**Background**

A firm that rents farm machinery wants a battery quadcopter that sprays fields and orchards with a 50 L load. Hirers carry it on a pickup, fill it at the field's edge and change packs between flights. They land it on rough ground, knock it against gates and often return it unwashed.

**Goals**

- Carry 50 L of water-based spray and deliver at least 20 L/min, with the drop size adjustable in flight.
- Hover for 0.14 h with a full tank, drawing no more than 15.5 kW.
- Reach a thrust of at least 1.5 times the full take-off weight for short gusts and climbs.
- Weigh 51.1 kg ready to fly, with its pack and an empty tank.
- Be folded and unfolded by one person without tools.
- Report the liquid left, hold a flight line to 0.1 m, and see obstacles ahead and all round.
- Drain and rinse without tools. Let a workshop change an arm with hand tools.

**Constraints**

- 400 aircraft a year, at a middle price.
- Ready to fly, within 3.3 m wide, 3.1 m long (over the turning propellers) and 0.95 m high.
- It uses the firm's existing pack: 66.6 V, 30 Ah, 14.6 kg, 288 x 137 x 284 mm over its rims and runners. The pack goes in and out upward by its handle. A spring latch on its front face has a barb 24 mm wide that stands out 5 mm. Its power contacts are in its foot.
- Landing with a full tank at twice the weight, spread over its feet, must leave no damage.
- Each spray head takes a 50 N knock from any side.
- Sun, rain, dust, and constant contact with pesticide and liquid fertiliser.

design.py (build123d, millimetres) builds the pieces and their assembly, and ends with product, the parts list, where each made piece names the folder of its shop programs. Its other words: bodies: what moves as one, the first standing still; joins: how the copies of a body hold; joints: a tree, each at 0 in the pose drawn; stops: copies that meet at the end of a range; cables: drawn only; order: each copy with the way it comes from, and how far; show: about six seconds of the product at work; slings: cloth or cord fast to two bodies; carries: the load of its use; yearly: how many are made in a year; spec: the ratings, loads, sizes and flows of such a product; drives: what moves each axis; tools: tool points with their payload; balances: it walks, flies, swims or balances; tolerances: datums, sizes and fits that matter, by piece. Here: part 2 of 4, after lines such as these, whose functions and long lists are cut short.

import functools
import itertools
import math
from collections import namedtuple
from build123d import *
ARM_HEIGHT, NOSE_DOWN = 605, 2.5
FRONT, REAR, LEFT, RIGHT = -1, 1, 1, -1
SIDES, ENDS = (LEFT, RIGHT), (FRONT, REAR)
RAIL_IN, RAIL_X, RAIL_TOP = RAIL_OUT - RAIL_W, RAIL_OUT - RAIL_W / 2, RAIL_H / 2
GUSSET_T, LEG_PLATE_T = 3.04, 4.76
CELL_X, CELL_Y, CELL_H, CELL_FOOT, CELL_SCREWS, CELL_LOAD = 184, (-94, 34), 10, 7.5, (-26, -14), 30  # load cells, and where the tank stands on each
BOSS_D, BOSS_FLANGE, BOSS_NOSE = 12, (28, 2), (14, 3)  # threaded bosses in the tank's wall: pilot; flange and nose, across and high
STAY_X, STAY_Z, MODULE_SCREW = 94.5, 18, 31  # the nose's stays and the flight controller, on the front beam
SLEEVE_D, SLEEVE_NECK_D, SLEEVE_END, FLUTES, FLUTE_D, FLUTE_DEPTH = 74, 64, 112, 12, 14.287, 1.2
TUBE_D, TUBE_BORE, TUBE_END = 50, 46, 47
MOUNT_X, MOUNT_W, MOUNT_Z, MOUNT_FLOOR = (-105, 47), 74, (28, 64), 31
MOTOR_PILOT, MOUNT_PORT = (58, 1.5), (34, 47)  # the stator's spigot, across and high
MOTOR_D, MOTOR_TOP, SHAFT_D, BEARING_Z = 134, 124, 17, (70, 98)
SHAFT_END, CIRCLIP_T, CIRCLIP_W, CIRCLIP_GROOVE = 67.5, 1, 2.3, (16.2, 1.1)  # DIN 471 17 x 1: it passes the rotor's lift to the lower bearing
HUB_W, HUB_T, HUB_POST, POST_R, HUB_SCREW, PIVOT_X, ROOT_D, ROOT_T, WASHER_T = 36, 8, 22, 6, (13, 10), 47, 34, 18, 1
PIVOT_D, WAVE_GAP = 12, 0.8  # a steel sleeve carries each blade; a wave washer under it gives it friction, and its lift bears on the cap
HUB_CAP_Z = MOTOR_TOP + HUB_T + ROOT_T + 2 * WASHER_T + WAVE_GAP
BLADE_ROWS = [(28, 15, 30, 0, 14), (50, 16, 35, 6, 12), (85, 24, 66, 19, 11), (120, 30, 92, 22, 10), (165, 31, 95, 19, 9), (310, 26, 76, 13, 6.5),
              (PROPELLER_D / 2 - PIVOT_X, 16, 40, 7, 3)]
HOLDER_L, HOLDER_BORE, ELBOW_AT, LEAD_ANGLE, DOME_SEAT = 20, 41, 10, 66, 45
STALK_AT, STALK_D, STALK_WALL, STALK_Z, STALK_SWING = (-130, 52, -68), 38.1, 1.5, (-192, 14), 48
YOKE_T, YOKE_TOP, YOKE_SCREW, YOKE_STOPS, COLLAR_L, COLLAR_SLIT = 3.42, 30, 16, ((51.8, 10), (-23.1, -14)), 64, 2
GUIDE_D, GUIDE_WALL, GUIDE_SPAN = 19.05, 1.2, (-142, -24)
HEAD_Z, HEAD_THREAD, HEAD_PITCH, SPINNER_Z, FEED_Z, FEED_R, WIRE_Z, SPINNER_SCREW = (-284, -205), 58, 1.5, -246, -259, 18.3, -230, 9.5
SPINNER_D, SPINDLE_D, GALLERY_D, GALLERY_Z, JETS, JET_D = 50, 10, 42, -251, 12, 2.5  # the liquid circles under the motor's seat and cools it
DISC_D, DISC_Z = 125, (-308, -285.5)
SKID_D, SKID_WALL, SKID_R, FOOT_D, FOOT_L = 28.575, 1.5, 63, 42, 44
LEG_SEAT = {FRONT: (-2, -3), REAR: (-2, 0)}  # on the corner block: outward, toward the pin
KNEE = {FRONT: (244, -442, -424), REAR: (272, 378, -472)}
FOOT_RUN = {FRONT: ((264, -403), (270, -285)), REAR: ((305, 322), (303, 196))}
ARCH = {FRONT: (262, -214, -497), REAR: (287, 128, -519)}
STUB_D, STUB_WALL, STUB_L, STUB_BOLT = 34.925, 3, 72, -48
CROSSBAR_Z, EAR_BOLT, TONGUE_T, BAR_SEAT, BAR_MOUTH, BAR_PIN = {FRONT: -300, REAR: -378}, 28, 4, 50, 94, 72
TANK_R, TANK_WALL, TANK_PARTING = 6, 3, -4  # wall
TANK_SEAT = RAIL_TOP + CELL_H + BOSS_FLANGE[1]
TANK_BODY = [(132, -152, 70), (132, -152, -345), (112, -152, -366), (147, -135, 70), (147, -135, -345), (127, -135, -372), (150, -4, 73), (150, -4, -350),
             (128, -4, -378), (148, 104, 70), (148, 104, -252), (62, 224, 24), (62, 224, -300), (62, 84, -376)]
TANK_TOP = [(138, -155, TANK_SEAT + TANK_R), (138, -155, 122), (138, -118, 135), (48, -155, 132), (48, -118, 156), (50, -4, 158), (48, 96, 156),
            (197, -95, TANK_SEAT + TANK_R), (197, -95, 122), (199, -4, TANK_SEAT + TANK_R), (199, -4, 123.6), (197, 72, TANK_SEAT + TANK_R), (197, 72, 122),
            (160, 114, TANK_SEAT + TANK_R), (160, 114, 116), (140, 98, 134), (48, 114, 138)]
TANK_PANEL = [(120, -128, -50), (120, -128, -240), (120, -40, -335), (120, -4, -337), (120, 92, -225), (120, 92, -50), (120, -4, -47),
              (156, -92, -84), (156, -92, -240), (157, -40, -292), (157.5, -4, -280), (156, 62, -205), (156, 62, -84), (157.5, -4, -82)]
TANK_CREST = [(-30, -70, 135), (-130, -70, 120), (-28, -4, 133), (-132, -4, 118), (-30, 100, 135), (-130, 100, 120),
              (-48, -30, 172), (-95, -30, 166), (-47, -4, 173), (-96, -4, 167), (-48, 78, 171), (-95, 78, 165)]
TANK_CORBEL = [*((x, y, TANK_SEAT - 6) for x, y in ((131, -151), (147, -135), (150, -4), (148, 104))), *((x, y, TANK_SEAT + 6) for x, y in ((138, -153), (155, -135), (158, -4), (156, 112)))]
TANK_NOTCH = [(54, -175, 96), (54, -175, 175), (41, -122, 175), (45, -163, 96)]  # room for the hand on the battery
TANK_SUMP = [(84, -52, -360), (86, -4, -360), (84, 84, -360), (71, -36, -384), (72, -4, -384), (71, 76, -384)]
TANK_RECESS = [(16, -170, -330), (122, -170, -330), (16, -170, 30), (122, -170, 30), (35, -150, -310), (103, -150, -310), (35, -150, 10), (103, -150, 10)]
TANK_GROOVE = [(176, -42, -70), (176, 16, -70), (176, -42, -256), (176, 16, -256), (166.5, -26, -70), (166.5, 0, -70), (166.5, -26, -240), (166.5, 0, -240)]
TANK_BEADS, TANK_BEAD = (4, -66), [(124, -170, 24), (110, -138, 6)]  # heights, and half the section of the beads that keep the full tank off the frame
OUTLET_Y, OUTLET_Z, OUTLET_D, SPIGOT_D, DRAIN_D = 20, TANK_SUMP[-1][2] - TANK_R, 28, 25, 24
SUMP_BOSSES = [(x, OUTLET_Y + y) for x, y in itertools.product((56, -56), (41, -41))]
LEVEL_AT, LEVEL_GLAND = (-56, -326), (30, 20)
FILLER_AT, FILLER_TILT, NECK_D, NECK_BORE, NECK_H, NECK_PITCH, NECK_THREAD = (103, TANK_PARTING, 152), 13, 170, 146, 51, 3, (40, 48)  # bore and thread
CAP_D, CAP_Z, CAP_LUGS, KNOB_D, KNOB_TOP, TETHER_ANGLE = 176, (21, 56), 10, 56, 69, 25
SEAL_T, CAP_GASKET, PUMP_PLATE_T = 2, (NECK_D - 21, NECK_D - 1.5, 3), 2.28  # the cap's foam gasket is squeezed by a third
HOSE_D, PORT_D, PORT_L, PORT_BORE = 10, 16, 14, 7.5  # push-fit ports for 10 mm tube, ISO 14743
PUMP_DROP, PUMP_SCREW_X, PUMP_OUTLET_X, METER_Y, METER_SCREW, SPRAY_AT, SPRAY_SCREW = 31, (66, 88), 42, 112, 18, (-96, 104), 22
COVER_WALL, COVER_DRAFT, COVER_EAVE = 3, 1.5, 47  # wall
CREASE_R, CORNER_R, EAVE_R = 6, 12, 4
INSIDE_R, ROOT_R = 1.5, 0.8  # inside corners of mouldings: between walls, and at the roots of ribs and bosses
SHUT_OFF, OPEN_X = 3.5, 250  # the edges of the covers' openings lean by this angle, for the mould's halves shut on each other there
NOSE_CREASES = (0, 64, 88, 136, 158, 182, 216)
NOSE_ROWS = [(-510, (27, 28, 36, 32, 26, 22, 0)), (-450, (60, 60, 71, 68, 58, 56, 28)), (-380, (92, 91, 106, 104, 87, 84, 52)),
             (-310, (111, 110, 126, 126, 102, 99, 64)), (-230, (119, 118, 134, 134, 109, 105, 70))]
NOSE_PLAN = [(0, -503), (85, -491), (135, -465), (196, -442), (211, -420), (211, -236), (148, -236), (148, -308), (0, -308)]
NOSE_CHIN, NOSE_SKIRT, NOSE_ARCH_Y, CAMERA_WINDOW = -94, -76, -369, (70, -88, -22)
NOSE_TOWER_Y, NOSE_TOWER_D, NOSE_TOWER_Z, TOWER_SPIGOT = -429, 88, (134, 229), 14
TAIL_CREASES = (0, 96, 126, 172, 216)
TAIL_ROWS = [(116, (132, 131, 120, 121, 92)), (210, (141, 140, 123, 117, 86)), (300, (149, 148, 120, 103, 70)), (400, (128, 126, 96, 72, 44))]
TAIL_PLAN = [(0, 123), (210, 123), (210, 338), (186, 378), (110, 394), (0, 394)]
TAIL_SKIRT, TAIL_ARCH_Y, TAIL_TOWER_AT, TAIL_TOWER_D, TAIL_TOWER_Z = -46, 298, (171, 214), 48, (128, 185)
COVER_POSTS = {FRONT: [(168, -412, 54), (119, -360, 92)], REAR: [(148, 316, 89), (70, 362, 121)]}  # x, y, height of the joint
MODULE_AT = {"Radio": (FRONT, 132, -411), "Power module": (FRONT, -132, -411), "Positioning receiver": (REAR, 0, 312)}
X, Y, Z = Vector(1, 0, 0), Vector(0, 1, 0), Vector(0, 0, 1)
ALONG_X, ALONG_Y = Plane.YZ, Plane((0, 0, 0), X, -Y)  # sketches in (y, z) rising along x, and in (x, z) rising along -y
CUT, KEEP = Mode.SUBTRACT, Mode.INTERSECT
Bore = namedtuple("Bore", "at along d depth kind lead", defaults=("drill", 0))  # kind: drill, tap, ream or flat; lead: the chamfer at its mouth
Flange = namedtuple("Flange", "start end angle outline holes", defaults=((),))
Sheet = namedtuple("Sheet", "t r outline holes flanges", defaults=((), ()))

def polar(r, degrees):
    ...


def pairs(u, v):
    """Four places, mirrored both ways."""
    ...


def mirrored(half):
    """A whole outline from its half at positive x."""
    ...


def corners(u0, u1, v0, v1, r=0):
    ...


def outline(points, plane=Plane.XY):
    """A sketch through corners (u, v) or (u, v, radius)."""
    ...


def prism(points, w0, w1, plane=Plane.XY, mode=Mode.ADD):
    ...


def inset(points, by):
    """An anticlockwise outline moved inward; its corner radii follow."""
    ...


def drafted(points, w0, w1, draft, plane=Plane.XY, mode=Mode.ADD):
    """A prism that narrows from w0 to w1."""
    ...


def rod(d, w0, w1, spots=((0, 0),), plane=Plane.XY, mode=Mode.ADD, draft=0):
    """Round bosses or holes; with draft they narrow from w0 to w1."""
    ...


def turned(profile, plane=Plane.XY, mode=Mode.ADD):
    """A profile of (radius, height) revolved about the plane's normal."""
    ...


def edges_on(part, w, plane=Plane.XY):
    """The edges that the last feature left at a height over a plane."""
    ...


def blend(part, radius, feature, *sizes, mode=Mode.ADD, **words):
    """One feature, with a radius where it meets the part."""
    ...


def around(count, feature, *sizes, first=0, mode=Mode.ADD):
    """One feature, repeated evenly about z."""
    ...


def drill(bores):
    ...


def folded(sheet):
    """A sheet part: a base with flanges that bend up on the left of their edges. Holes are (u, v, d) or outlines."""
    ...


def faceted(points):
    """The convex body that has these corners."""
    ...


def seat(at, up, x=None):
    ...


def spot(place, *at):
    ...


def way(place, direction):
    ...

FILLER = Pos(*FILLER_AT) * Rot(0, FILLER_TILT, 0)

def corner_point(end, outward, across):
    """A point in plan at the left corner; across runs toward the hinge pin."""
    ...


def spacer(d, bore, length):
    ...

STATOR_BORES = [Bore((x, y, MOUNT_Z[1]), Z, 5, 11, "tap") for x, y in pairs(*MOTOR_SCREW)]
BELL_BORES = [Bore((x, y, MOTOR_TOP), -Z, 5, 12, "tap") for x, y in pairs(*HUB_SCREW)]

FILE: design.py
def make_motor_stator():
    pilot, low = MOTOR_PILOT[0] / 2 - 0.03, MOUNT_Z[1] - MOTOR_PILOT[1]
    with BuildPart() as part:
        turned([(12, 64), (48, 64), (48, 66), (66, 66), (66, 68), (42, 68), (42, 78), (23, 78), (23, 86), (40, 86), (40, 80), (60, 80), (60, 107), (40, 107),
                (40, 100), (23, 100), (23, 108), (17.5, 108), (17.5, BEARING_Z[1]), (15, BEARING_Z[1]), (15, 80), (17.5, 80), (17.5, 67), (12, 67)])
        turned([(12, low), (pilot - 0.5, low), (pilot, low + 0.5), (pilot, MOUNT_Z[1]), (12, MOUNT_Z[1])])
        around(18, prism, corners(46, 61, -1.5, 1.5), 80, 107, mode=CUT)  # winding slots
        drill(STATOR_BORES)
    return part.part


def make_motor_bell():
    r, pilot = MOTOR_D / 2, SHAFT_D / 2 - 0.015
    with BuildPart() as part:
        turned([(0, SHAFT_END), (SHAFT_D / 2, SHAFT_END), (SHAFT_D / 2, 108), (11, 108), (11, 109), (24, 109), (24, 111), (r - 16, 111), (r - 6, 114), (r - 6, 69), (r + 1, 69), (r + 1, 71), (r, 72), (r, 112),
                (r - 1.5, 112.5), (r - 1.5, 119), (r - 3, 121), (r - 7, 121), (r - 17, 117), (25, 117), (23, MOTOR_TOP), (pilot, MOTOR_TOP), (pilot, MOTOR_TOP + 2.4), (pilot - 0.6, MOTOR_TOP + 3), (0, MOTOR_TOP + 3)])
        turned(corners(CIRCLIP_GROOVE[0] / 2, SHAFT_D / 2, BEARING_Z[0] - CIRCLIP_GROOVE[1], BEARING_Z[0]), mode=CUT)
        around(48, prism, corners(r - 9, r, -2.8, 2.8), 113, 117, mode=CUT)  # cooling vents
        drill(BELL_BORES)
    return part.part


def make_motor_bearing():
    with BuildPart() as part:
        turned([(SHAFT_D / 2 + 0.02, 0), (17.5, 0), (17.5, 10), (SHAFT_D / 2 + 0.02, 10)])  # size 6003
    return part.part


def make_motor_circlip():
    """As fitted; its lugs are left off"""
    r = CIRCLIP_GROOVE[0] / 2
    with BuildPart() as part:
        turned(corners(r, r + CIRCLIP_W, -CIRCLIP_T, 0))
        prism(corners(0, SHAFT_D, -1.5, 1.5), -CIRCLIP_T, 0, mode=CUT)
    return part.part


HUB_H, PIVOT_SINK, HUB_SINK, HUB_WINDOW = HUB_CAP_Z - MOTOR_TOP, 2.5, 3, 14
HUB_BORES = [*(Bore((x, y, HUB_H), -Z, 5.5, HUB_H) for x, y in pairs(*HUB_SCREW)), *(Bore((k * PIVOT_X, 0, HUB_T), -Z, 8, HUB_T + 3, "tap") for k in (1, -1)),
             Bore((0, 0, HUB_H), -Z, SHAFT_D, HUB_H, "ream")]
HUB_CAP_BORES = [*(bore for x, y in pairs(*HUB_SCREW) for bore in (Bore((x, y, HUB_T), -Z, 5.5, HUB_T), Bore((x, y, HUB_T), -Z, 10.5, HUB_SINK, "flat"))),
                 *(bore for k in (1, -1) for bore in (Bore((k * PIVOT_X, 0, HUB_T), -Z, 8.1, HUB_T), Bore((k * PIVOT_X, 0, HUB_T), -Z, 18, PIVOT_SINK, "flat")))]


POST_CORNER = Vector(HUB_POST - POST_R - PIVOT_X, HUB_W / 2 - POST_R)
BLADE_FOLD = round(X.get_angle(POST_CORNER) - math.degrees(math.asin((POST_R + ROOT_D / 2 - 1) / POST_CORNER.length)), 1)  # the blade's root meets the hub's post


def make_hub(holes=True):
    with BuildPart() as part:
        with BuildSketch():
            SlotCenterToCenter(2 * PIVOT_X, HUB_W)
        extrude(amount=HUB_T)
        prism(corners(-HUB_POST, HUB_POST, -HUB_W / 2, HUB_W / 2, POST_R), HUB_T, HUB_H)
        prism(corners(-HUB_WINDOW / 2, HUB_WINDOW / 2, -HUB_W, HUB_W), HUB_T, HUB_H, mode=CUT)
        if holes:
            drill(HUB_BORES)
    return part.part


def make_hub_cap(holes=True):
    with BuildPart() as part:
        with BuildSketch():
            SlotCenterToCenter(2 * PIVOT_X, HUB_W)
        extrude(amount=HUB_T)
        if holes:
            drill(HUB_CAP_BORES)
    return part.part


def aerofoil(x, nose, chord, angle, thick, spin):
    """A cambered section; spin 1 has its leading edge at +y."""
    def side(k):
        points = []
        for t in ((step / 6) ** 2 for step in range(7)):
            half = (thick - 1) * 1.3 * math.sqrt(t) * (1 - t) + 0.5
            u, v = t * chord, angle * chord * t * (1 - t) / 130 + k * half
            c, s = polar(1, angle)
            points.append(Vector(x, spin * (nose - u * c + v * s), 0.3 * nose * s - u * s + v * c + 0.25 * angle))
        return points
    top, under = side(1), side(-1)
    curve = lambda points: Edge.make_spline(points, parameters=list(range(len(points))))
    return Wire([curve(top), Edge.make_line(top[-1], under[-1]), curve(under[::-1]), Edge.make_line(under[0], top[0])])


def blade_row(share):
    """The blade's sizes at a share of its length, between its rows."""
    x = BLADE_ROWS[0][0] + share * (BLADE_ROWS[-1][0] - BLADE_ROWS[0][0])
    a, b = next((a, b) for a, b in zip(BLADE_ROWS, BLADE_ROWS[1:]) if x <= b[0] + 1e-6)
    return [u + (v - u) * (x - a[0]) / (b[0] - a[0]) for u, v in zip(a, b)]


def blade(spin):
    with BuildPart() as part:
        add(Solid.make_loft([aerofoil(*blade_row(k / 24), spin) for k in range(25)]))
        prism([(0, -ROOT_D / 2 + 1), (BLADE_ROWS[0][0] + 2, -ROOT_D / 2 + 1), (BLADE_ROWS[0][0] + 2, ROOT_D / 2 - 1), (0, ROOT_D / 2 - 1)], 1 - ROOT_T / 2, ROOT_T / 2 - 1)
        rod(ROOT_D, -ROOT_T / 2, ROOT_T / 2)
        rod(PIVOT_D + 0.15, -ROOT_T, ROOT_T, mode=CUT)
    return part.part


def make_ccw_blade():
    return blade(1)


def make_cw_blade():
    return blade(-1)


def make_blade_washer():
    with BuildPart() as part:
        turned(corners(PIVOT_D / 2 + 0.1, 15, 0, WASHER_T))
    return part.part


def make_wave_washer():
    """As fitted; its three waves are drawn as flats and ramps"""
    t, steps = 0.3, 12
    rise = lambda k: (WAVE_GAP - t) * (k // 2 % 2)
    section = lambda k: outline(corners(5, 14, rise(k), rise(k) + t), ALONG_Y.rotated((0, 0, 360 * k / steps - 10 * (k % 2))))
    with BuildPart() as part:
        for k in range(steps):
            loft([section(k), section(k + 1)], ruled=True)
        turned(corners(PIVOT_D / 2 + 0.5, PIVOT_D, -1, WAVE_GAP + 1), mode=KEEP)
    return part.part


def make_pivot_sleeve():
    return spacer(PIVOT_D, 8.1, HUB_H - HUB_T)


HOLDER_PROFILE = [(TUBE_BORE / 2 - 0.8, -14), (TUBE_BORE / 2 - 0.06, -12.5), (TUBE_BORE / 2 - 0.06, 0), (TUBE_D / 2 + 1, 0), (TUBE_D / 2 + 1, HOLDER_L)]
HOLDER_NOSE = [(DOME_SEAT / 2 - 0.5, HOLDER_L + 5), (DOME_SEAT / 2, HOLDER_L + 4.5), (DOME_SEAT / 2, HOLDER_L), (TUBE_D / 2 + 1, HOLDER_L)]
HOLDER_INSIDE = [(HOLDER_BORE / 2, -14), (HOLDER_BORE / 2, HOLDER_L + 1), (8, HOLDER_L + 1), (8, HOLDER_L + 5)]
HOLDER_BORES = [Bore((TUBE_D / 2 + 1, 0, ELBOW_AT), -X, PORT_D, 12), Bore((*polar(TUBE_D / 2 + 1, LEAD_ANGLE), ELBOW_AT), Vector(*polar(-1, LEAD_ANGLE)), 10, 10)]
SPRAY_LEADS = {"motor": (4, 1.8), "valve": (2.5, -2.4)}  # across, and where each lies in their grommet


def make_lamp_holder():
    with BuildPart() as part:
        turned([*HOLDER_PROFILE, *HOLDER_NOSE[-2::-1], *HOLDER_INSIDE[::-1]])
        drill(HOLDER_BORES)
    return part.part


def make_lamp_dome():
    r = DOME_SEAT / 2
    with BuildPart() as part:
        turned([(r + 0.05, 0), (r + 2.6, 0), (r + 2.2, 13), (r - 4, 21), (8, 22, INSIDE_R), (7.5, 23), (0, 23), (0, 20), (r - 5.2, 18.8, 2 * INSIDE_R), (r - 0.2, 12, 2 * INSIDE_R)])
        drafted(corners(r + 1, r + 12, -5, 5, 2), 0, 3, 2)  # drip tab
    return part.part


def make_arm_lamp():
    with BuildPart() as part:
        turned([(0, -4), (7.98, -4), (7.98, 0), (17, 0), (17, 3), (7, 3), (5, 8), (0, 9)])
    return part.part


ELBOW_Z, ELBOW_L = -11, 22


def make_hose_elbow():
    with BuildPart() as part:
        turned([(0, -PORT_D / 2), (PORT_D / 2 - 0.03, -PORT_D / 2, 7), (PORT_D / 2 - 0.03, ELBOW_L), (0, ELBOW_L)])
        rod(PORT_D - 1, 0, ELBOW_L, plane=ALONG_X)
        drill(port(Z * ELBOW_L, -Z, ELBOW_L + 4) + port(X * ELBOW_L, -X, ELBOW_L - 1))
    return part.part


def make_twin_grommet():
    with BuildPart() as part:
        turned([(0, -7), (4.8, -7), (5.15, -6), (5.15, 0), (7, 0), (6.5, 1.5), (0, 1.5)])
        for d, at in SPRAY_LEADS.values():
            rod(d, -7, 1.5, [(at, 0)], mode=CUT)
    return part.part


def make_grommet():
    with BuildPart() as part:
        turned([(2, -7), (3.3, -7), (3.65, -6), (3.65, 0), (5.5, 0), (5, 1.5), (2, 1.5)])
    return part.part


def make_blanking_plug():
    r = PORT_D / 2 + 0.2
    with BuildPart() as part:
        turned([(0, -7), (r - 0.5, -7), (r, -6), (r, 0), (r + 1.5, 0), (r + 1, 1.5), (0, 1.5)])
    return part.part


# ---------------------------------------------------------------- atomizer

PAD_Z = STALK_AT[2] + YOKE_TOP
COLLAR_EAR = -37
COLLAR_BORES = [*(Bore((k * YOKE_SCREW, STALK_AT[1], PAD_Z), Z, 5, 10, "tap") for k in (1, -1)),
                *(bore for k in (1, -1) for bore in (Bore((k * YOKE_SCREW, COLLAR_EAR, 7), -Z, 5.5, 7), Bore((k * YOKE_SCREW, COLLAR_EAR, 0), -Z, 5, 10, "tap")))]


def make_atomizer_collar(holes=True):
    span = (-COLLAR_L / 2, COLLAR_L / 2)
    with BuildPart() as part:
        rod(TUBE_D + 5.5, *span, plane=ALONG_X)
        prism(corners(COLLAR_EAR - 7, -20, -8, 7, 2), *span, ALONG_X)
        prism([(10, -24), (18, PAD_Z, 2), (STALK_AT[1] + 18, PAD_Z, 2), (STALK_AT[1] + 18, PAD_Z + 7, 2), (42, PAD_Z + 7, 3), (26, -6)], *span, ALONG_X)
        prism([(18.5, -26.5, 1), (21.5, PAD_Z + 4.5, 1), (37, PAD_Z + 4.5, 1), (27, -16.5, 1)], *span, ALONG_X, CUT)
        rod(TUBE_D, *span, plane=ALONG_X, mode=CUT)
        if holes:
            prism(corners(-50, -20, -COLLAR_SLIT / 2, COLLAR_SLIT / 2), *span, ALONG_X, CUT)
            drill(COLLAR_BORES)
    return part.part


YOKE_IN = STALK_D / 2 + 0.05


def yoke():
    """Its bridge is the base; the cheeks hang from it."""
    r, half = 3.5, COLLAR_L / 2
    down = lambda z: YOKE_TOP - YOKE_T - r - z
    cheek = [(-half - 2, 0), (half, 0), (half, 3), (61, 3, 4), (61, down(3), 8), (24, down(-22), 8), (-half - 2, down(-22), 6)]
    holes = [(x, down(z), d) for (x, z), d in (((0, 0), 6.2), *((stop, 5.2) for stop in YOKE_STOPS))]
    edge = YOKE_IN - r
    turn = lambda points, k: [(half + 2 + p[0], *p[1:]) if k > 0 else (half - p[0], *p[1:]) for p in points]
    return Sheet(YOKE_T, r, corners(-half - 2, half, -edge, edge), [(k * YOKE_SCREW, 0, 5.5) for k in (1, -1)],
                 [Flange((-half - 2, edge), (half, edge), 90, turn(cheek, 1), turn(holes, 1)), Flange((half, -edge), (-half - 2, -edge), 90, turn(cheek, -1), turn(holes, -1))])


def make_stalk_yoke():
    return folded(yoke())


HEAD_PIN_Z = STALK_Z[0] + 12
STALK_BORES = [Bore((0, STALK_D / 2, 0), -Y, 6.2, STALK_D), *(Bore((0, k * STALK_D / 2, HEAD_PIN_Z), -Y * k, 2.8, 5) for k in (1, -1))]


def make_stalk():
    with BuildPart() as part:
        turned(corners(STALK_D / 2 - STALK_WALL, STALK_D / 2, *STALK_Z))
        drill(STALK_BORES)
    return part.part


PLUG_D = 34.925
STALK_PLUG_BORES = [Bore((0, PLUG_D / 2, 0), -Y, 6.2, PLUG_D)]


def make_stalk_plug():
    """It fills the tube where the yoke squeezes it"""
    with BuildPart() as part:
        rod(PLUG_D, -STALK_Z[1], STALK_Z[1])
        drill(STALK_PLUG_BORES)
    return part.part


def make_stop_sleeve():
    return spacer(8, 5.3, 2 * YOKE_IN)


def make_hose_guide():
    with BuildPart() as part:
        turned(corners(GUIDE_D / 2 - GUIDE_WALL, GUIDE_D / 2, *GUIDE_SPAN))
    return part.part


HOOD_PROFILE = [(22.5, STALK_Z[0] + 22), (23.5, STALK_Z[0] + 21), (23.5, STALK_Z[0] + 6), (35, STALK_Z[0] - 6), (35, HEAD_Z[1] - 14)]
HOOD_SOCKET = [(STALK_D / 2 + 0.6, STALK_Z[0] + 22), (STALK_D / 2 + 0.12, STALK_Z[0] + 21.4), (STALK_D / 2 + 0.12, STALK_Z[0]), (15, STALK_Z[0]), (15, STALK_Z[0] - 6)]
HOOD_INSIDE = [(HEAD_THREAD / 2, HEAD_Z[1] - 14), (HEAD_THREAD / 2, HEAD_Z[1] + 4), (22, HEAD_Z[1] + 4), (22, STALK_Z[0] - 6)]
HOOD_RELIEF = (HEAD_THREAD + 0.6, HEAD_Z[1], HEAD_Z[1] + 4)
HOOD_BORES = [Bore((0, k * 23.5, HEAD_PIN_Z), -Y * k, 3.8, 8) for k in (1, -1)]
HOOD_POCKET, HOOD_POCKETS = (9.525, STALK_Z[0] - 7), [polar(32, 45 + 90 * k) for k in range(4)]


def make_atomizer_hood():
    with BuildPart() as part:
        turned([*HOOD_PROFILE, *HOOD_INSIDE, *HOOD_SOCKET[::-1]])
        rod(*HOOD_RELIEF, mode=CUT)
        rod(*HOOD_POCKET, HEAD_PIN_Z, HOOD_POCKETS, mode=CUT)
        drill(HOOD_BORES)
    return part.part


HEAD_TOP = [(HEAD_THREAD / 2 - 1.2, HEAD_Z[1]), (HEAD_THREAD / 2, HEAD_Z[1] - 1.2), (HEAD_THREAD / 2, HEAD_Z[1] - 14), (33, HEAD_Z[1] - 14), (33.5, HEAD_Z[1] - 14.5), (33.5, -239.5)]
HEAD_FOOT = [(24, HEAD_Z[0]), (25, HEAD_Z[0] + 1), (25, -275), (30, -275), (31.5, -273.5), (31.5, -240), (33, -240), (33.5, -239.5)]
HEAD_INSIDE = [(SPINNER_D / 2 + 0.6, HEAD_Z[1]), (SPINNER_D / 2 + 0.04, HEAD_Z[1] - 0.6), (SPINNER_D / 2 + 0.04, SPINNER_Z), (SPINDLE_D / 2 + 0.5, SPINNER_Z)]
HEAD_GALLERY = [(GALLERY_D / 2 + 0.5, HEAD_Z[0]), (GALLERY_D / 2, HEAD_Z[0] + 0.5), (GALLERY_D / 2, GALLERY_Z), (SPINDLE_D / 2 + 0.5, GALLERY_Z)]
HEAD_RELIEF = (HEAD_THREAD - 2.6, HEAD_Z[1] - 14, HEAD_Z[1] - 11)
VALVE_SEAT, VALVE_THREAD = 29.8, 12  # M12 x 1.5, on a spot face
HEAD_BORES = [Bore((0, k * SPINNER_SCREW, GALLERY_Z), Z, 3.4, SPINNER_Z - GALLERY_Z) for k in (1, -1)]
VALVE_BORES = [Bore((31.5, 0, FEED_Z), -X, 20, 31.5 - VALVE_SEAT, "flat"), Bore((31.5, 0, FEED_Z), -X, VALVE_THREAD, 15, "tap")]
HEAD_WIRE = Bore((*polar(33.5, 40), WIRE_Z), Vector(*polar(-1, 40)), 7, 10)


def make_atomizer_body():
    with BuildPart() as part:
        turned([*HEAD_TOP, *HEAD_FOOT[-2::-1], *HEAD_GALLERY, *HEAD_INSIDE[::-1]])
        turned(corners(HEAD_RELIEF[0] / 2, 31, *HEAD_RELIEF[1:]), mode=CUT)
        drill([*HEAD_BORES, *VALVE_BORES, HEAD_WIRE])
    return part.part


GALLERY_SEAL, FEED_FLOOR, SPINNER_SINK = (26, 1.6), 3, 3.5
FEED_PROFILE = [(GALLERY_SEAL[0] / 2, GALLERY_Z), (GALLERY_SEAL[0] / 2, GALLERY_Z - GALLERY_SEAL[1]), (15.5, GALLERY_Z - GALLERY_SEAL[1]), (15.5, HEAD_Z[0] + FEED_FLOOR),
                (GALLERY_D / 2 - 0.04, HEAD_Z[0] + FEED_FLOOR), (GALLERY_D / 2 - 0.04, HEAD_Z[0])]
FEED_BORES = [*(Bore((*polar(FEED_R, 360 * k / JETS), HEAD_Z[0]), Z, JET_D, FEED_FLOOR) for k in range(JETS)),
              *(Bore((0, k * SPINNER_SCREW, HEAD_Z[0]), Z, *size) for k in (1, -1) for size in ((3.4, GALLERY_Z - HEAD_Z[0]), (6, SPINNER_SINK, "flat")))]


def make_feed_ring():
    """It shuts the gallery, keeps the liquid off the shaft, and lets it into the disc evenly all round"""
    with BuildPart() as part:
        turned([*FEED_PROFILE, (HEAD_GALLERY[-1][0], HEAD_Z[0]), HEAD_GALLERY[-1]])
        drill(FEED_BORES)
    return part.part


SPINNER_BORES = [Bore((0, k * SPINNER_SCREW, SPINNER_Z), Z, 3, 6.5, "tap") for k in (1, -1)]
DISC_HUB, DISC_FLAT, DISC_THREAD = DISC_Z[0] + 9, 3.6, 6


def disc_taper(z):
    """A point on the 1 : 5 cone that centres the disc."""
    return SPINDLE_D / 2 - (DISC_Z[1] + 0.5 - z) / 10, z


def make_atomizer_motor():
    r, bore = SPINNER_D / 2, SPINDLE_D / 2 + 0.05
    with BuildPart() as part:
        turned([(bore, 0), (r, 0), (r, 42), (0, 42), (0, 40), (bore, 40), (bore, 34), (14.3, 34), (14.3, 10), (bore, 10)], Plane.XY.offset(SPINNER_Z))
        drill(SPINNER_BORES)
    return part.part


def make_atomizer_shaft():
    r, neck = SPINDLE_D / 2, DISC_HUB + 3
    rotor = [(u, SPINNER_Z + z) for u, z in ((r, 10.05), (14, 10.05), (14, 33.95), (r, 33.95), (r, 39), (0, 39))]
    with BuildPart() as part:
        turned([(0, DISC_Z[0]), (DISC_THREAD / 2, DISC_Z[0]), (DISC_THREAD / 2, neck), disc_taper(neck), disc_taper(DISC_Z[1] + 0.5), *rotor])
        prism(corners(DISC_FLAT, r, -r, r), neck, DISC_Z[1] + 1, mode=CUT)  # driving flat
    return part.part


def make_atomizer_disc(holes=True):
    """The liquid falls into its throat, is flung along vanes under the cone, and leaves by the teeth of the rim. The underside is"""
    r, (low, high), throat, floor = DISC_D / 2, DISC_Z, GALLERY_D / 2 + 1, DISC_HUB + 2
    with BuildPart() as bore:
        turned([(0, floor), disc_taper(floor), disc_taper(high), (0, high)])
        prism(corners(DISC_FLAT + 0.1, r, -r, r), floor, high, mode=CUT)
    with BuildPart() as part:
        rod(16, high, DISC_HUB, draft=1)
        around(12, drafted, corners(7, r, -1.1, 1.1), high, low, 1)
        around(36, drafted, corners(r - 8, r, -0.8, 0.8), low + 9, low, 1, first=5)
        turned([(0, high), (throat + 1.5, high), (throat + 2, high - 6.5), (r - 1.5, low + 5), (r - 0.4, low), (r - 9, low), (throat + 2, DISC_HUB), (0, DISC_HUB)], mode=KEEP)
        turned([(throat, high), (throat + 3, high), (throat + 3.3, high - 5), (r - 0.3, low + 6), (r, low), (r - 0.8, low), (r - 3.5, low + 4), (throat + 4, high - 8.4), (throat + 1, high - 6.5)])
        add(bore.part, mode=CUT)
        if holes:
            rod(DISC_THREAD + 0.4, DISC_HUB, floor, mode=CUT)
        else:
            turned(corners(7, throat + 1, high - 1, high))
    return part.part


VALVE_X, VALVE_TOP, VALVE_PORT = 47, FEED_Z + 24, 6

def make_spray_valve():
    with BuildPart() as part:
        prism(corners(VALVE_X - 10.5, VALVE_X + 10.5, -12, 12, 3), FEED_Z - 9, VALVE_TOP)
        rod(VALVE_THREAD, VALVE_SEAT - 8, VALVE_X, [(0, FEED_Z)], ALONG_X)
        prism([(u, FEED_Z + v) for u, v in (polar(9.2, 60 * k) for k in range(6))], VALVE_SEAT, VALVE_SEAT + 6, ALONG_X)  # the nipple turns in the valve
        rod(PORT_D, VALVE_TOP, VALVE_TOP + VALVE_PORT, [(VALVE_X, 0)])
        drill([*port((VALVE_X, 0, VALVE_TOP + VALVE_PORT), -Z, VALVE_TOP + VALVE_PORT - FEED_Z + 4), Bore((VALVE_X, 0, FEED_Z), -X, 7, VALVE_X)])
    return part.part


# ---------------------------------------------------------------- landing gear

def on_floor(x, y):
    """The skid's centre line where a foot stands on the floor."""
    c, s = polar(1, NOSE_DOWN)
    return Vector(x, y, (FOOT_D / 2 - ARM_HEIGHT - y * s) / c)


def handed(p, side):
    return Vector(side * Vector(p).X, Vector(p).Y, Vector(p).Z)


def leg_place(side, end):
    """Where the leg meets its plate; z runs up the leg, and x toward the upright."""
    top = handed((*corner_point(end, *LEG_SEAT[end]), -RAIL_TOP - LEG_PLATE_T), side)
    up = (top - handed(KNEE[end], side)).normalized()
    return seat(top, up, Z - up * up.Z)


def leg_lean(end):
    return math.degrees(math.acos(way(leg_place(LEFT, end), Z).Z))


def skid_points(side):
    half = lambda end: [spot(leg_place(side, end), 0, 0, -9), *(handed(p, side) for p in (KNEE[end], *(on_floor(*q) for q in FOOT_RUN[end]), ARCH[end]))]
    return half(FRONT) + half(REAR)[::-1]


def collar_place(side, end):
    leg = leg_place(side, end)
    up = way(leg, Z)
    return seat(leg.position + up * ((CROSSBAR_Z[end] - leg.position.Z) / up.Z), up, X * -side + up * (side * up.X))


def bar_end_place(side, end):
    collar = collar_place(side, end)
    return seat(spot(collar, EAR_BOLT, 0, 0), way(collar, Y) * side, X * -side)


def skid_bores(side):
    return [Bore(spot(leg_place(side, end), 0, STUB_D / 2, STUB_BOLT), -way(leg_place(side, end), Y), 5.2, STUB_D) for end in ENDS]


def make_left_skid():
    points = skid_points(LEFT)
    with BuildPart() as part:
        with BuildLine():
            FilletPolyline(*points, radius=SKID_R)
        with BuildSketch(Plane(points[0], z_dir=points[1] - points[0])):
            Circle(SKID_D / 2)
            Circle(SKID_D / 2 - SKID_WALL, mode=CUT)
        sweep()
        drill(skid_bores(LEFT))
    return part.part


def make_right_skid():
    with BuildPart() as part:
        mirror(make_left_skid(), Plane.YZ)
    return part.part


STUB_BORES = [Bore((0, STUB_D / 2, STUB_BOLT), -Y, 5.2, STUB_D)]


def leg_socket(end):
    with BuildPart() as part:
        turned(corners(STUB_D / 2 - STUB_WALL, STUB_D / 2, -STUB_L, 20))
        split(bisect_by=Plane.XY.rotated((0, leg_lean(end), 0)), keep=Keep.BOTTOM)
        drill(STUB_BORES)
    return part.part


def make_front_leg_socket():
    return leg_socket(FRONT)


def make_rear_leg_socket():
    return leg_socket(REAR)


def make_foot():
    with BuildPart() as part:
        turned([(SKID_D / 2, -FOOT_L / 2), (FOOT_D / 2, -FOOT_L / 2, 4), (FOOT_D / 2, FOOT_L / 2, 4), (SKID_D / 2, FOOT_L / 2)])
    return part.part


LEG_COLLAR_L, EAR_OUT = 44, TONGUE_T / 2 + 3
LEG_COLLAR_BORES = [Bore((EAR_BOLT, EAR_OUT, 0), -Y, 5.2, 2 * EAR_OUT)]


def make_leg_collar(holes=True):
    span = (-LEG_COLLAR_L / 2, LEG_COLLAR_L / 2)
    with BuildPart() as part:
        rod(SKID_D + 5, *span)
        prism(corners(10, EAR_BOLT + 9, -EAR_OUT, EAR_OUT, 1), *span)
        rod(SKID_D - 0.08, *span, mode=CUT)  # it springs open to slide on, and bites when its ears close on the tongue
        if holes:
            prism(corners(0, EAR_BOLT + 10, -TONGUE_T / 2, TONGUE_T / 2), *span, mode=CUT)
            drill(LEG_COLLAR_BORES)
    return part.part


BAR_END_D, BAR_SOCKET = 36, [(SKID_D / 2 + 0.17, BAR_SEAT, INSIDE_R), (SKID_D / 2 + 0.58, BAR_MOUTH)]
BAR_STOP = BAR_SEAT + 0.9  # the tube ends on the radius of the socket's floor
BAR_END_BORES = [Bore((0, 0, TONGUE_T / 2), -Z, 5.2, TONGUE_T), Bore((BAR_PIN, 0, BAR_END_D / 2), -Z, 3.8, 6)]


def make_bar_end(holes=True):
    with BuildPart() as part:
        drafted([(-8, -9, 7), (17, -15), (17, 15), (-8, 9, 7)], 0, TONGUE_T / 2, 2)
        drafted(corners(16, BAR_SEAT - 2, -15.5, 15.5, 2), 0, 9, 1.5)
        fillet(part.edges().sort_by_distance((16, 0, TONGUE_T / 2))[0], ROOT_R)
        for pocket in (corners(18.6, 32, -12.5, -1, 1.5), corners(18.6, 32, 1, 12.5, 1.5), corners(34, BAR_SEAT - 3.4, -12.5, 12.5, 1.5)):
            drafted(pocket, 9, 1.2, 1.5, mode=CUT)
            fillet(edges_on(part, 1.2), ROOT_R)
        mirror(about=Plane.XY)
        turned([(0, BAR_SEAT - 3), (BAR_END_D / 2 - 1, BAR_SEAT - 3.4), (BAR_END_D / 2, BAR_SEAT), (BAR_END_D / 2, BAR_MOUTH - 0.3), *BAR_SOCKET[::-1], (0, BAR_SEAT)], ALONG_X)
        if holes:
            drill(BAR_END_BORES)
    return part.part


def crossbar_half(end):
    return bar_end_place(LEFT, end).position.X - BAR_STOP


def crossbar_bores(end):
    return [Bore((k * (crossbar_half(end) + BAR_STOP - BAR_PIN), 0, SKID_D / 2), -Z, 2.8, 5) for k in SIDES]


def crossbar(end):
    with BuildPart() as part:
        turned(corners(SKID_D / 2 - SKID_WALL, SKID_D / 2, -crossbar_half(end), crossbar_half(end)), ALONG_X)
        drill(crossbar_bores(end))
    return part.part


def make_front_crossbar():
    return crossbar(FRONT)


def make_rear_crossbar():
    return crossbar(REAR)


# ---------------------------------------------------------------- tank and pumps

@functools.cache
def tank_body(wall):
    """The tank's skin, or with a wall its room, in airframe coordinates."""
    with BuildPart() as part:
        lumps = (*map(mirrored, (TANK_BODY, TANK_TOP, TANK_CORBEL, TANK_SUMP)), TANK_PANEL, [(-x, y, z) for x, y, z in TANK_PANEL], TANK_CREST)
        add([offset(faceted(points), TANK_R - wall, mode=Mode.PRIVATE) for points in lumps])
        for points in (mirrored(TANK_NOTCH), TANK_RECESS, [(-x, y, z) for x, y, z in TANK_RECESS]):
            before, dent = part.part, offset(faceted(points), TANK_R + wall, mode=Mode.PRIVATE)
            add(dent, mode=CUT)
            fillet(new_edges(before, dent, combined=part.part), TANK_R - wall)
        beads = (mirrored([(x, y, z + k * half) for x, y, half in TANK_BEAD for k in (1, -1)]) for z in TANK_BEADS)
        for points in (TANK_GROOVE, [(-x, y, z) for x, y, z in TANK_GROOVE], *beads):
            add(offset(faceted(points), TANK_R + wall, mode=Mode.PRIVATE), mode=CUT)
        rod(NECK_D + 22 - 2.2 * wall, -16, -wall, plane=Plane(FILLER), draft=25)  # seat of the filler neck
    return part.part


TANK_MOUTH = NECK_BORE + 6.2


TANK_BOSSES = [*((side * CELL_X, y + CELL_LOAD, TANK_SEAT) for side in SIDES for y in CELL_Y), *((x, y, OUTLET_Z) for x, y in SUMP_BOSSES)]


def tank_bores():
    local = FILLER.inverse()
    return [Bore(spot(local, 0, OUTLET_Y, OUTLET_Z), way(local, Z), OUTLET_D, 6), Bore(spot(local, 158, *LEVEL_AT), way(local, -X), 22, 10),
            *(Bore(spot(local, *at), way(local, Z), BOSS_D, 6) for at in TANK_BOSSES)]


BOSS_BORES = [Bore((0, 0, -BOSS_FLANGE[1] - BOSS_NOSE[1]), Z, 5, 12, "tap")]


def boss_nose(grow=0):
    """The cone under a boss's flange; it centres the tank in a load cell."""
    top, r = -BOSS_FLANGE[1], BOSS_NOSE[0] / 2 + grow
    return [(0, top - BOSS_NOSE[1] - grow), (r - 1.5, top - BOSS_NOSE[1] - grow), (r, top)]


def make_tank_boss():
    r, t = BOSS_FLANGE[0] / 2, BOSS_FLANGE[1]
    with BuildPart() as part:
        turned([*boss_nose(), (r, -t), (r, 0), (BOSS_D / 2 - 0.05, 0), (BOSS_D / 2 - 0.05, 11), (BOSS_D / 2 - 1, 12), (0, 12)])
        drill(BOSS_BORES)
    return part.part


def make_tank():
    """Built about the filler neck."""
    with BuildPart() as part:
        add(FILLER.inverse() * tank_body(0))
        add(FILLER.inverse() * tank_body(TANK_WALL), mode=CUT)
        rod(TANK_MOUTH, -TANK_WALL, 0, mode=CUT)
        drill(tank_bores())
    return part.part


STRAINER_T, CAP_WALL = 1.5, 3
STRAINER_SEAT = (NECK_BORE + 7, NECK_H - STRAINER_T, NECK_H)  # the strainer lies flush, so that the gasket seals on the neck itself
NECK_TOP = [(NECK_D / 2 - 2, NECK_H), (NECK_D / 2, NECK_THREAD[1]), (NECK_D / 2, 0)]
NECK_SPIGOT = [(NECK_BORE / 2 + 2.4, -TANK_WALL), (NECK_BORE / 2 + 3, 0.6 - TANK_WALL), (NECK_BORE / 2 + 3, 0)]


def make_filler_neck():
    """A threaded ring, spin welded into the tank's mouth"""
    with BuildPart() as part:
        turned([(NECK_BORE / 2, NECK_H), *NECK_TOP, *NECK_SPIGOT[::-1], (NECK_BORE / 2, -TANK_WALL)])
        rod(*STRAINER_SEAT, mode=CUT)
    return part.part


CAP_BORES = [Bore((0, 0, KNOB_TOP), -Z, 12, CAP_WALL)]
CAP_RELIEF = (NECK_D + 0.4, NECK_THREAD[1], CAP_Z[1] - CAP_WALL - 0.6)


def make_filler_cap(holes=True, moulded=False):
    """As moulded, its skirt is left thick where the thread is cut."""
    r, (low, high), knob, neck = CAP_D / 2, CAP_Z, KNOB_D / 2, NECK_D / 2
    relief = [(neck - 2, CAP_RELIEF[2]), (CAP_RELIEF[0] / 2, CAP_RELIEF[2]), (CAP_RELIEF[0] / 2, CAP_RELIEF[1]), (neck, CAP_RELIEF[1])]
    band = [(neck - 2, high - CAP_WALL), *([(neck - 1.8, NECK_THREAD[0])] if moulded else [*relief, (neck, NECK_THREAD[0])])]
    with BuildPart() as part:
        turned([(neck + 0.6, low), (r, low), (r - 0.6, high, 3), (knob + 1, high), (knob, KNOB_TOP, 4), (0, KNOB_TOP), (0, KNOB_TOP - CAP_WALL),
                (knob - CAP_WALL, KNOB_TOP - CAP_WALL, 1), (knob - CAP_WALL + 1, high - CAP_WALL), *band, (neck + 0.3, NECK_THREAD[0])])
        around(CAP_LUGS, drafted, corners(r - 2.3, r + 6, -13, 13, 1.5), low, high - 3, 1, first=7)  # grips, cored from below
        around(CAP_LUGS, drafted, corners(r - 0.4, r + 3.8, -10.8, 10.8, 0.9), low, high - 5, 1, first=7, mode=CUT)
        if holes:
            drill(CAP_BORES)
    return part.part


def make_cap_gasket():
    with BuildPart() as part:
        turned(corners(CAP_GASKET[0] / 2, CAP_GASKET[1] / 2, 0, CAP_GASKET[2]))
    return part.part


def make_filler_strainer(holes=True):
    r, rim, low = NECK_BORE / 2 - 0.25, STRAINER_SEAT[0] / 2 - 0.3, -60
    with BuildPart() as part:
        turned([(0, low), (r - 12, low, 4), (r - 0.15, -8), (r, 0), (rim, 0), (rim - 0.1, STRAINER_T), (r - 1.45, STRAINER_T), (r - 1.65, -8),
                (r - 13.2, low + STRAINER_T, 2.5), (0, low + STRAINER_T)])
        if holes:
            with BuildSketch(Plane.XY.offset(low)):
                with GridLocations(8, 66, 13, 2):
                    Rectangle(2, 60)
                Circle(r - 19, mode=KEEP)
            extrude(amount=STRAINER_T, mode=CUT)
    return part.part


TETHER_W, TETHER_T, RING_Z = 20, 2, (9, 19)
TETHER_BORES = [Bore((0, 0, KNOB_TOP + TETHER_T), -Z, 12.4, TETHER_T)]


def make_tether_ring():
    bore = NECK_D / 2 - 1.8  # stretched onto the neck
    with BuildPart() as part:
        turned([(bore, RING_Z[0]), (CAP_D / 2 + 1, RING_Z[0], 1), (CAP_D / 2 + 1, RING_Z[1], 1), (bore, RING_Z[1])])
        prism(corners(CAP_D / 2 - 2, CAP_D / 2 + 7, -10, 10, 1), *RING_Z)
    return part.part


def make_tether(holes=True):
    top, end, low = KNOB_TOP + TETHER_T, CAP_D / 2 + 7, RING_Z[0] + 2
    line = [(end, low), (118, low, 14), (118, CAP_Z[1], 28), (KNOB_D / 2 + 4, top, 30), (-12, top)]
    inner = inset([*line, (-12, low)], TETHER_T)[1:4]
    with BuildPart() as part:
        prism([*line, (-12, KNOB_TOP), *inner[::-1], (end, low + TETHER_T)], -TETHER_W / 2, TETHER_W / 2, ALONG_Y)
        if holes:
            drill(TETHER_BORES)
    return part.part


def make_vent_valve():
    with BuildPart() as part:
        turned([(3, -8), (5.5, -8), (6.6, -CAP_WALL - 0.1), (6.15, -CAP_WALL - 0.1), (6.15, TETHER_T + 0.1), (13, TETHER_T + 0.1), (12, TETHER_T + 3), (3, TETHER_T + 4)])
    return part.part


SPIGOT_END, SPIGOT_BORE, SPIGOT_GROOVE = -19, 17, (SPIGOT_D - 2.4, -15.5, -13.4)
SPIGOT_PROFILE = [(SPIGOT_D / 2 - 0.8, SPIGOT_END), (SPIGOT_D / 2 - 0.08, SPIGOT_END + 1), (SPIGOT_D / 2 - 0.08, -3), (20, -3), (20, 0)]
SPIGOT_PILOT = (OUTLET_D - 0.1, 0, TANK_WALL)


def make_tank_outlet():
    """Spin welded into the sump; it plugs into the manifold, and carries no load."""
    with BuildPart() as part:
        turned([(0, SPIGOT_END), *SPIGOT_PROFILE, (0, 0)])
        rod(*SPIGOT_PILOT)
        turned(corners(SPIGOT_GROOVE[0] / 2, SPIGOT_D, *SPIGOT_GROOVE[1:]), mode=CUT)
        rod(SPIGOT_BORE, SPIGOT_END, TANK_WALL, mode=CUT)
    return part.part


DRAIN_GRIP, DRAIN_THREAD, DRAIN_TOP = (44, -12), (2.5, 11), 41.8
DRAIN_RELIEF = (DRAIN_D - 2.2, 0, DRAIN_THREAD[0])
OUTLET_PROFILE = [(10, DRAIN_TOP), (10.5, DRAIN_TOP - 0.5), (10.5, DRAIN_THREAD[1] + 1.5), (DRAIN_D / 2, DRAIN_THREAD[1]), (DRAIN_D / 2, 0), (DRAIN_GRIP[0] / 2, 0), (DRAIN_GRIP[0] / 2, DRAIN_GRIP[1])]
OUTLET_INSIDE = [(SPIGOT_BORE / 2, DRAIN_TOP), (SPIGOT_BORE / 2, 0)]
OUTLET_BORES = [Bore((*polar(10.5, a), z), Vector(*polar(-1, a)), 4, 4) for z, first in ((17, 0), (22, 22.5), (27, 0), (32, 22.5)) for a in (first + 45 * k for k in range(8))]
GRIP_SPOTS = [polar(DRAIN_GRIP[0] / 2 + FLUTE_D / 2 - 4, 60 * k) for k in range(6)]


def make_outlet_strainer():
    """It screws into the manifold from below, by hand, until its head seats; taken out, it drains the tank."""
    with BuildPart() as part:
        turned([*OUTLET_PROFILE, (0, DRAIN_GRIP[1]), (0, 0), *OUTLET_INSIDE[::-1]])
        turned(corners(DRAIN_RELIEF[0] / 2, DRAIN_D, *DRAIN_RELIEF[1:]), mode=CUT)
        rod(FLUTE_D, DRAIN_GRIP[1], 0, GRIP_SPOTS, mode=CUT)
        drill(OUTLET_BORES)
    return part.part


MANIFOLD_W, MANIFOLD_H, MANIFOLD_R, MANIFOLD_SEAL, PUMP_SEAL_X = 44.45, 54, 4, 1.6, 16.5
MANIFOLD_BORES = [Bore((0, 0, 0), -Z, SPIGOT_D, MANIFOLD_H - 13, "flat", 1), Bore((0, 0, -MANIFOLD_H), Z, DRAIN_D, 17, "tap"), Bore((0, 0, -MANIFOLD_H), Z, 29, MANIFOLD_SEAL, "flat"),
                  *(Bore((k * MANIFOLD_W / 2, 0, -PUMP_DROP), -X * k, 16, 15, "ream", 0.8) for k in SIDES)]


def make_manifold():
    with BuildPart() as part:
        prism(corners(-MANIFOLD_W / 2, MANIFOLD_W / 2, -MANIFOLD_W / 2, MANIFOLD_W / 2, MANIFOLD_R), -MANIFOLD_H, 0)
        drill(MANIFOLD_BORES)
    return part.part


PUMP_SPOTS = [(k * x, OUTLET_Y) for k in SIDES for x in PUMP_SCREW_X]
METER_SPOTS = [(k * METER_SCREW, METER_Y) for k in SIDES]
SPRAY_SPOTS = [(SPRAY_AT[0], SPRAY_AT[1] + k * SPRAY_SCREW) for k in SIDES]
PUMP_PLATE = Sheet(PUMP_PLATE_T, 0, [(-68, -32, 10), (68, -32, 10), (100, 6, 10), (100, 34, 10), (68, 72, 10), (30, 124, 10), (-112, 136, 10), (-112, 60, 10), (-100, 6, 10)],
                   [(0, OUTLET_Y, SPIGOT_D + 3), *((x, y, 4.5) for x, y in PUMP_SPOTS + METER_SPOTS + SPRAY_SPOTS), *((x, y, 6) for x, y in SUMP_BOSSES), corners(-42, 30, 52, 96, 10)])


def port(mouth, inward, depth):
    """The socket of a push-fit port, and the passage behind it; its collet and seal aren't drawn"""
    return [Bore(mouth, inward, HOSE_D + 0.1, PORT_L, "flat", 0.6), Bore(mouth, inward, PORT_BORE, depth)]


def make_pump_plate():
    return folded(PUMP_PLATE)


PUMP_PORT = 44
PUMP_BORES = [Bore((x, 0, PUMP_DROP), -Z, 4, 8, "tap") for x in PUMP_SCREW_X]


def pump(side):
    """Left and right pumps have their outlets on the same side, toward the nose."""
    face = MANIFOLD_W / 2
    with BuildPart() as part:
        turned([(5, face - 10), (7.95, face - 10), (7.95, face), (21, face), (21, 30), (27, 30), (27, 58), (25, 58), (25, 94), (26, 94), (26, 100), (22, 104), (0, 104), (0, 52), (20, 52), (20, 34), (5, 34)], ALONG_X)
        turned(corners(6.8, 9, PUMP_SEAL_X - 1.05, PUMP_SEAL_X + 1.05), ALONG_X, CUT)  # O-ring groove
        prism(corners(60, 94, -9, 9, 2), 15, PUMP_DROP)
        rod(PORT_D, side * 19, side * PUMP_PORT, [(PUMP_OUTLET_X, 0)], ALONG_Y)
        drill(PUMP_BORES + port((PUMP_OUTLET_X, -side * PUMP_PORT, 0), Y * side, PUMP_PORT))
    return part.part


def make_left_pump():
    return pump(LEFT)


def make_right_pump():
    return pump(RIGHT)


METER_DROP, METER_PORT = 44, 34
METER_BORES = [Bore((k * METER_SCREW, 0, 0), -Z, 4, 8, "tap") for k in SIDES]


def make_flow_meter():
    with BuildPart() as part:
        prism(corners(-54, 54, -20, 20, 6), -METER_DROP - 12, 0)
        rod(PORT_D, -METER_PORT, METER_PORT, [(k * PUMP_OUTLET_X, -METER_DROP) for k in SIDES], ALONG_Y)
        drill(METER_BORES + [bore for x, k in pairs(PUMP_OUTLET_X, 1) for bore in port((x, k * METER_PORT, -METER_DROP), -Y * k, METER_PORT)])
    return part.part


SPRAY_BORES = [Bore((0, k * SPRAY_SCREW, 0), -Z, 4, 8, "tap") for k in SIDES]


def make_spray_controller():
    with BuildPart() as part:
        prism(corners(-26, 26, -32, 32, 6), -26, 0)
        drill(SPRAY_BORES)
    return part.part


def make_level_switch():
    with BuildPart() as part:
        turned([(0, -62), (7, -62), (8, -60), (8, SEAL_T), (18, SEAL_T), (18, 10), (0, 10)])
        prism([polar(12, 60 * k) for k in range(6)], 10, 18)
        rod(15, 18, 38)
        rod(12, -10, LEVEL_GLAND[1], [(0, LEVEL_GLAND[0])], ALONG_Y)  # elbow and gland of its lead
        prism([(u, LEVEL_GLAND[0] + v) for u, v in (polar(8.5, 60 * k) for k in range(6))], 10, 16, ALONG_Y)
    return part.part


def make_switch_seal():
    with BuildPart() as part:
        turned([(7.75, -12), (10.5, -12), (11.35, -10), (11.35, 0), (17, 0), (17, SEAL_T), (7.75, SEAL_T)])
    return part.part


def make_load_cell():
    reach = CELL_LOAD
    with BuildPart() as part:
        prism([(-34, 0), (-8, 0), (-8, 1.5), (reach + 11, 1.5), (reach + 11, CELL_H), (reach - 11, CELL_H), (reach - 11, CELL_FOOT), (-34, CELL_FOOT)], -10, 10, ALONG_X)
        rod(4.1, 0, CELL_H, [(0, y) for y in CELL_SCREWS], mode=CUT)
        turned([*boss_nose(0.1), (0, -BOSS_FLANGE[1])], Plane((0, reach, TANK_SEAT - RAIL_TOP)), CUT)
        rod(5.5, 0, CELL_H, [(0, reach)], mode=CUT)
    return part.part


# ---------------------------------------------------------------- covers

def roofed(creases, rows, plan, low, wall):
    """A cover's skin, or with a wall its room: creased roof sections, trimmed to a drafted plan."""
    with BuildPart() as part:
        sections = []
        for y, heights in rows:
            ridge = mirrored(list(zip(creases, heights))[::-1])
            section = inset([(-creases[-1] - 20, low - 20), (creases[-1] + 20, low - 20), (creases[-1] + 20, heights[-1] - 6), *ridge, (-creases[-1] - 20, heights[-1] - 6)], wall * 1.05)
            sections.append(Wire.make_polygon([(x, y, z) for x, z in section]))
        add(Solid.make_loft(sections))
        fillet([edge for edge in part.edges() if edge.bounding_box().size.Y > 50 and 1 < abs(edge.center().X) < creases[-1] - 5], CREASE_R - wall)
        with BuildPart(mode=KEEP) as walls:
            drafted(inset([p for p in mirrored(plan) if p[0] or not any(q[1] == p[1] and q[0] for q in plan)], wall), low, 160, COVER_DRAFT)
            fillet([edge for edge in walls.edges() if edge.bounding_box().size.Z > 50], CORNER_R - wall)
        roof, sides = ([edge for face in part.faces() if (face.normal_at().Z > 0.3) == upper for edge in face.edges()] for upper in (True, False))
        fillet([edge for edge in roof if edge in sides], INSIDE_R if wall else EAVE_R)
    return part.part


def cover_bosses(room, end):
    for x, y, z in COVER_POSTS[end]:
        blend(room, ROOT_R, rod, 9.6, z + 30, z, [(x, y), (-x, y)], mode=CUT, draft=1)
        rod(3.5, z, z + 16, [(x, y), (-x, y)], draft=0.6)


def lean(height):
    return height * math.tan(math.radians(SHUT_OFF))


def camera_window():
    x, sill, top = CAMERA_WINDOW
    with BuildPart() as part:
        drafted([(-x - 4, sill - 1, 6), (x + 4, sill - 1, 6), (x + 1, top + 1, 17), (-x - 1, top + 1, 17)], 540, 480, COVER_DRAFT, ALONG_Y)
    return part.part


@functools.cache
def nose_forms():
    """Skin, room and openings of the nose cover."""
    r, (low, _), at = NOSE_TOWER_D / 2, NOSE_TOWER_Z, Plane((0, NOSE_TOWER_Y, 0))
    top, w = low + TOWER_SPIGOT, COVER_WALL
    with BuildPart() as skin:
        add(roofed(NOSE_CREASES, NOSE_ROWS, NOSE_PLAN, NOSE_CHIN, 0))
        blend(skin, INSIDE_R, turned, [(0, 20), (r + 7, 20), (r + 3, low), (r, low, ROOT_R), (r - 0.3, top), (0, top)], at)
    with BuildPart() as room:
        add(roofed(NOSE_CREASES, NOSE_ROWS, NOSE_PLAN, NOSE_CHIN, w))
        turned([(0, 10), (r + 7.3 - w, 10), (r + 3 - w, low - w, INSIDE_R), (r - w, low - w + 1), (r - 0.3 - w, top - w, INSIDE_R), (0, top - w)], at)
        cover_bosses(room, FRONT)
        for k in (1, -1):  # pads for the cap's screws
            drafted(corners(-3.5, 3.5, *sorted((k * (r - 7), k * (r - 1)))), top, low + 1, 1, at, CUT)
    with BuildPart() as openings:
        add(camera_window())
        for k in SIDES:
            prism([(k * 92, NOSE_CHIN), (k * OPEN_X, NOSE_CHIN), (k * OPEN_X, NOSE_SKIRT), (k * 136, NOSE_SKIRT)], 300, 550, ALONG_Y)
        for k in SIDES:  # lets the wires out
            prism([(k * (118 - lean(24)), 40), (k * (170 + lean(24)), 40), (k * 170, 64, 6), (k * 118, 64, 6)], 190, 318, ALONG_Y)
        knee = COVER_EAVE - 14
        prism([(NOSE_ARCH_Y - lean(knee - NOSE_CHIN), NOSE_CHIN), (-180, NOSE_CHIN), (-180, COVER_EAVE), (NOSE_ARCH_Y + 22, COVER_EAVE, 10), (NOSE_ARCH_Y, knee, 10)], -OPEN_X, OPEN_X, ALONG_X)
    return skin.part, room.part, openings.part


RADAR_TOWER_SCREW = 24
NOSE_BORES = [Bore((0, NOSE_TOWER_Y, NOSE_TOWER_Z[0] + TOWER_SPIGOT), -Z, 18, COVER_WALL),
              *(Bore((k * RADAR_TOWER_SCREW, NOSE_TOWER_Y, NOSE_TOWER_Z[0] + TOWER_SPIGOT), -Z, 4.5, COVER_WALL) for k in SIDES),
              *(Bore((0, NOSE_TOWER_Y + k * NOSE_TOWER_D / 2, NOSE_TOWER_Z[0] + 5.5), -Y * k, 2.3, 8) for k in SIDES)]


def cover(forms, bores):
    skin, room, openings = forms
    with BuildPart() as part:
        add(skin)
        add(room, mode=CUT)
        add(openings, mode=CUT)
        drill(bores)
    return part.part


def make_nose_cover():
    return cover(nose_forms(), NOSE_BORES)


TAIL_TOWERS = [(k * TAIL_TOWER_AT[0], TAIL_TOWER_AT[1]) for k in SIDES]
TAIL_SPIGOT = 7


@functools.cache
def tail_forms():
    r, (low, _), w = TAIL_TOWER_D / 2, TAIL_TOWER_Z, COVER_WALL
    top = low + TAIL_SPIGOT
    with BuildPart() as skin:
        add(roofed(TAIL_CREASES, TAIL_ROWS, TAIL_PLAN, TAIL_SKIRT, 0))
        for at in TAIL_TOWERS:
            blend(skin, INSIDE_R, turned, [(0, 80), (r + 8, 80), (r + 6, low, 3), (r - 2, low, ROOT_R), (r - 2.2, top), (0, top)], Plane(at))
    with BuildPart() as room:
        add(roofed(TAIL_CREASES, TAIL_ROWS, TAIL_PLAN, TAIL_SKIRT, w))
        for at in TAIL_TOWERS:
            turned([(0, 70), (r + 8.4 - w, 70), (r + 6 - w, low - w, INSIDE_R), (r - 2 - w, low - w), (r - 2.2 - w, top - w, INSIDE_R), (0, top - w)], Plane(at))
        cover_bosses(room, REAR)
    with BuildPart() as openings:
        prism([(80, TAIL_SKIRT), (TAIL_ARCH_Y + lean(COVER_EAVE - TAIL_SKIRT), TAIL_SKIRT), (TAIL_ARCH_Y, COVER_EAVE, 12), (80, COVER_EAVE)], -OPEN_X, OPEN_X, ALONG_X)
        prism([(-168, COVER_EAVE - 1), (168, COVER_EAVE - 1), (158, 84, 8), (-158, 84, 8)], -140, -90, ALONG_Y)  # clears the tank
    return skin.part, room.part, openings.part


TAIL_BORES = [Bore((x, y, TAIL_TOWER_Z[0] + TAIL_SPIGOT), -Z, 10, COVER_WALL) for x, y in TAIL_TOWERS]


def make_tail_cover():
    return cover(tail_forms(), TAIL_BORES)


TOWER_CAP_BORES = [Bore((0, k * (NOSE_TOWER_D / 2 + 3), 5.5), -Y * k, 3.2, 5) for k in SIDES]


def make_radar_cap(holes=True):
    r, high = NOSE_TOWER_D / 2, NOSE_TOWER_Z[1] - NOSE_TOWER_Z[0]
    with BuildPart() as part:
        turned([(r + ROOT_R, 0), (r + 3, 0), (r + 2.7, 16), (r + 0.8, 18.5), (r - 0.5, high, 5), (0, high), (0, high - 2.5), (r - 3, high - 2.5, 2.5), (r - 1.7, 17), (r - 0.1, 15), (r + 0.2, ROOT_R)])
        if holes:
            drill(TOWER_CAP_BORES)
    return part.part


def make_antenna_cap():
    r, high = TAIL_TOWER_D / 2, TAIL_TOWER_Z[1] - TAIL_TOWER_Z[0]
    with BuildPart() as part:
        turned([(r - 2 + ROOT_R, 0), (r + 0.4, 0), (r - 1.2, high, 5), (0, high), (0, high - 2.2), (r - 3.4, high - 2.2, 2.8), (r - 1.9, ROOT_R)])
    return part.part


def module_spots(name):
    _, x, y = MODULE_AT[name]
    return [(x, y + k * MODULE_SCREW) for k in SIDES]
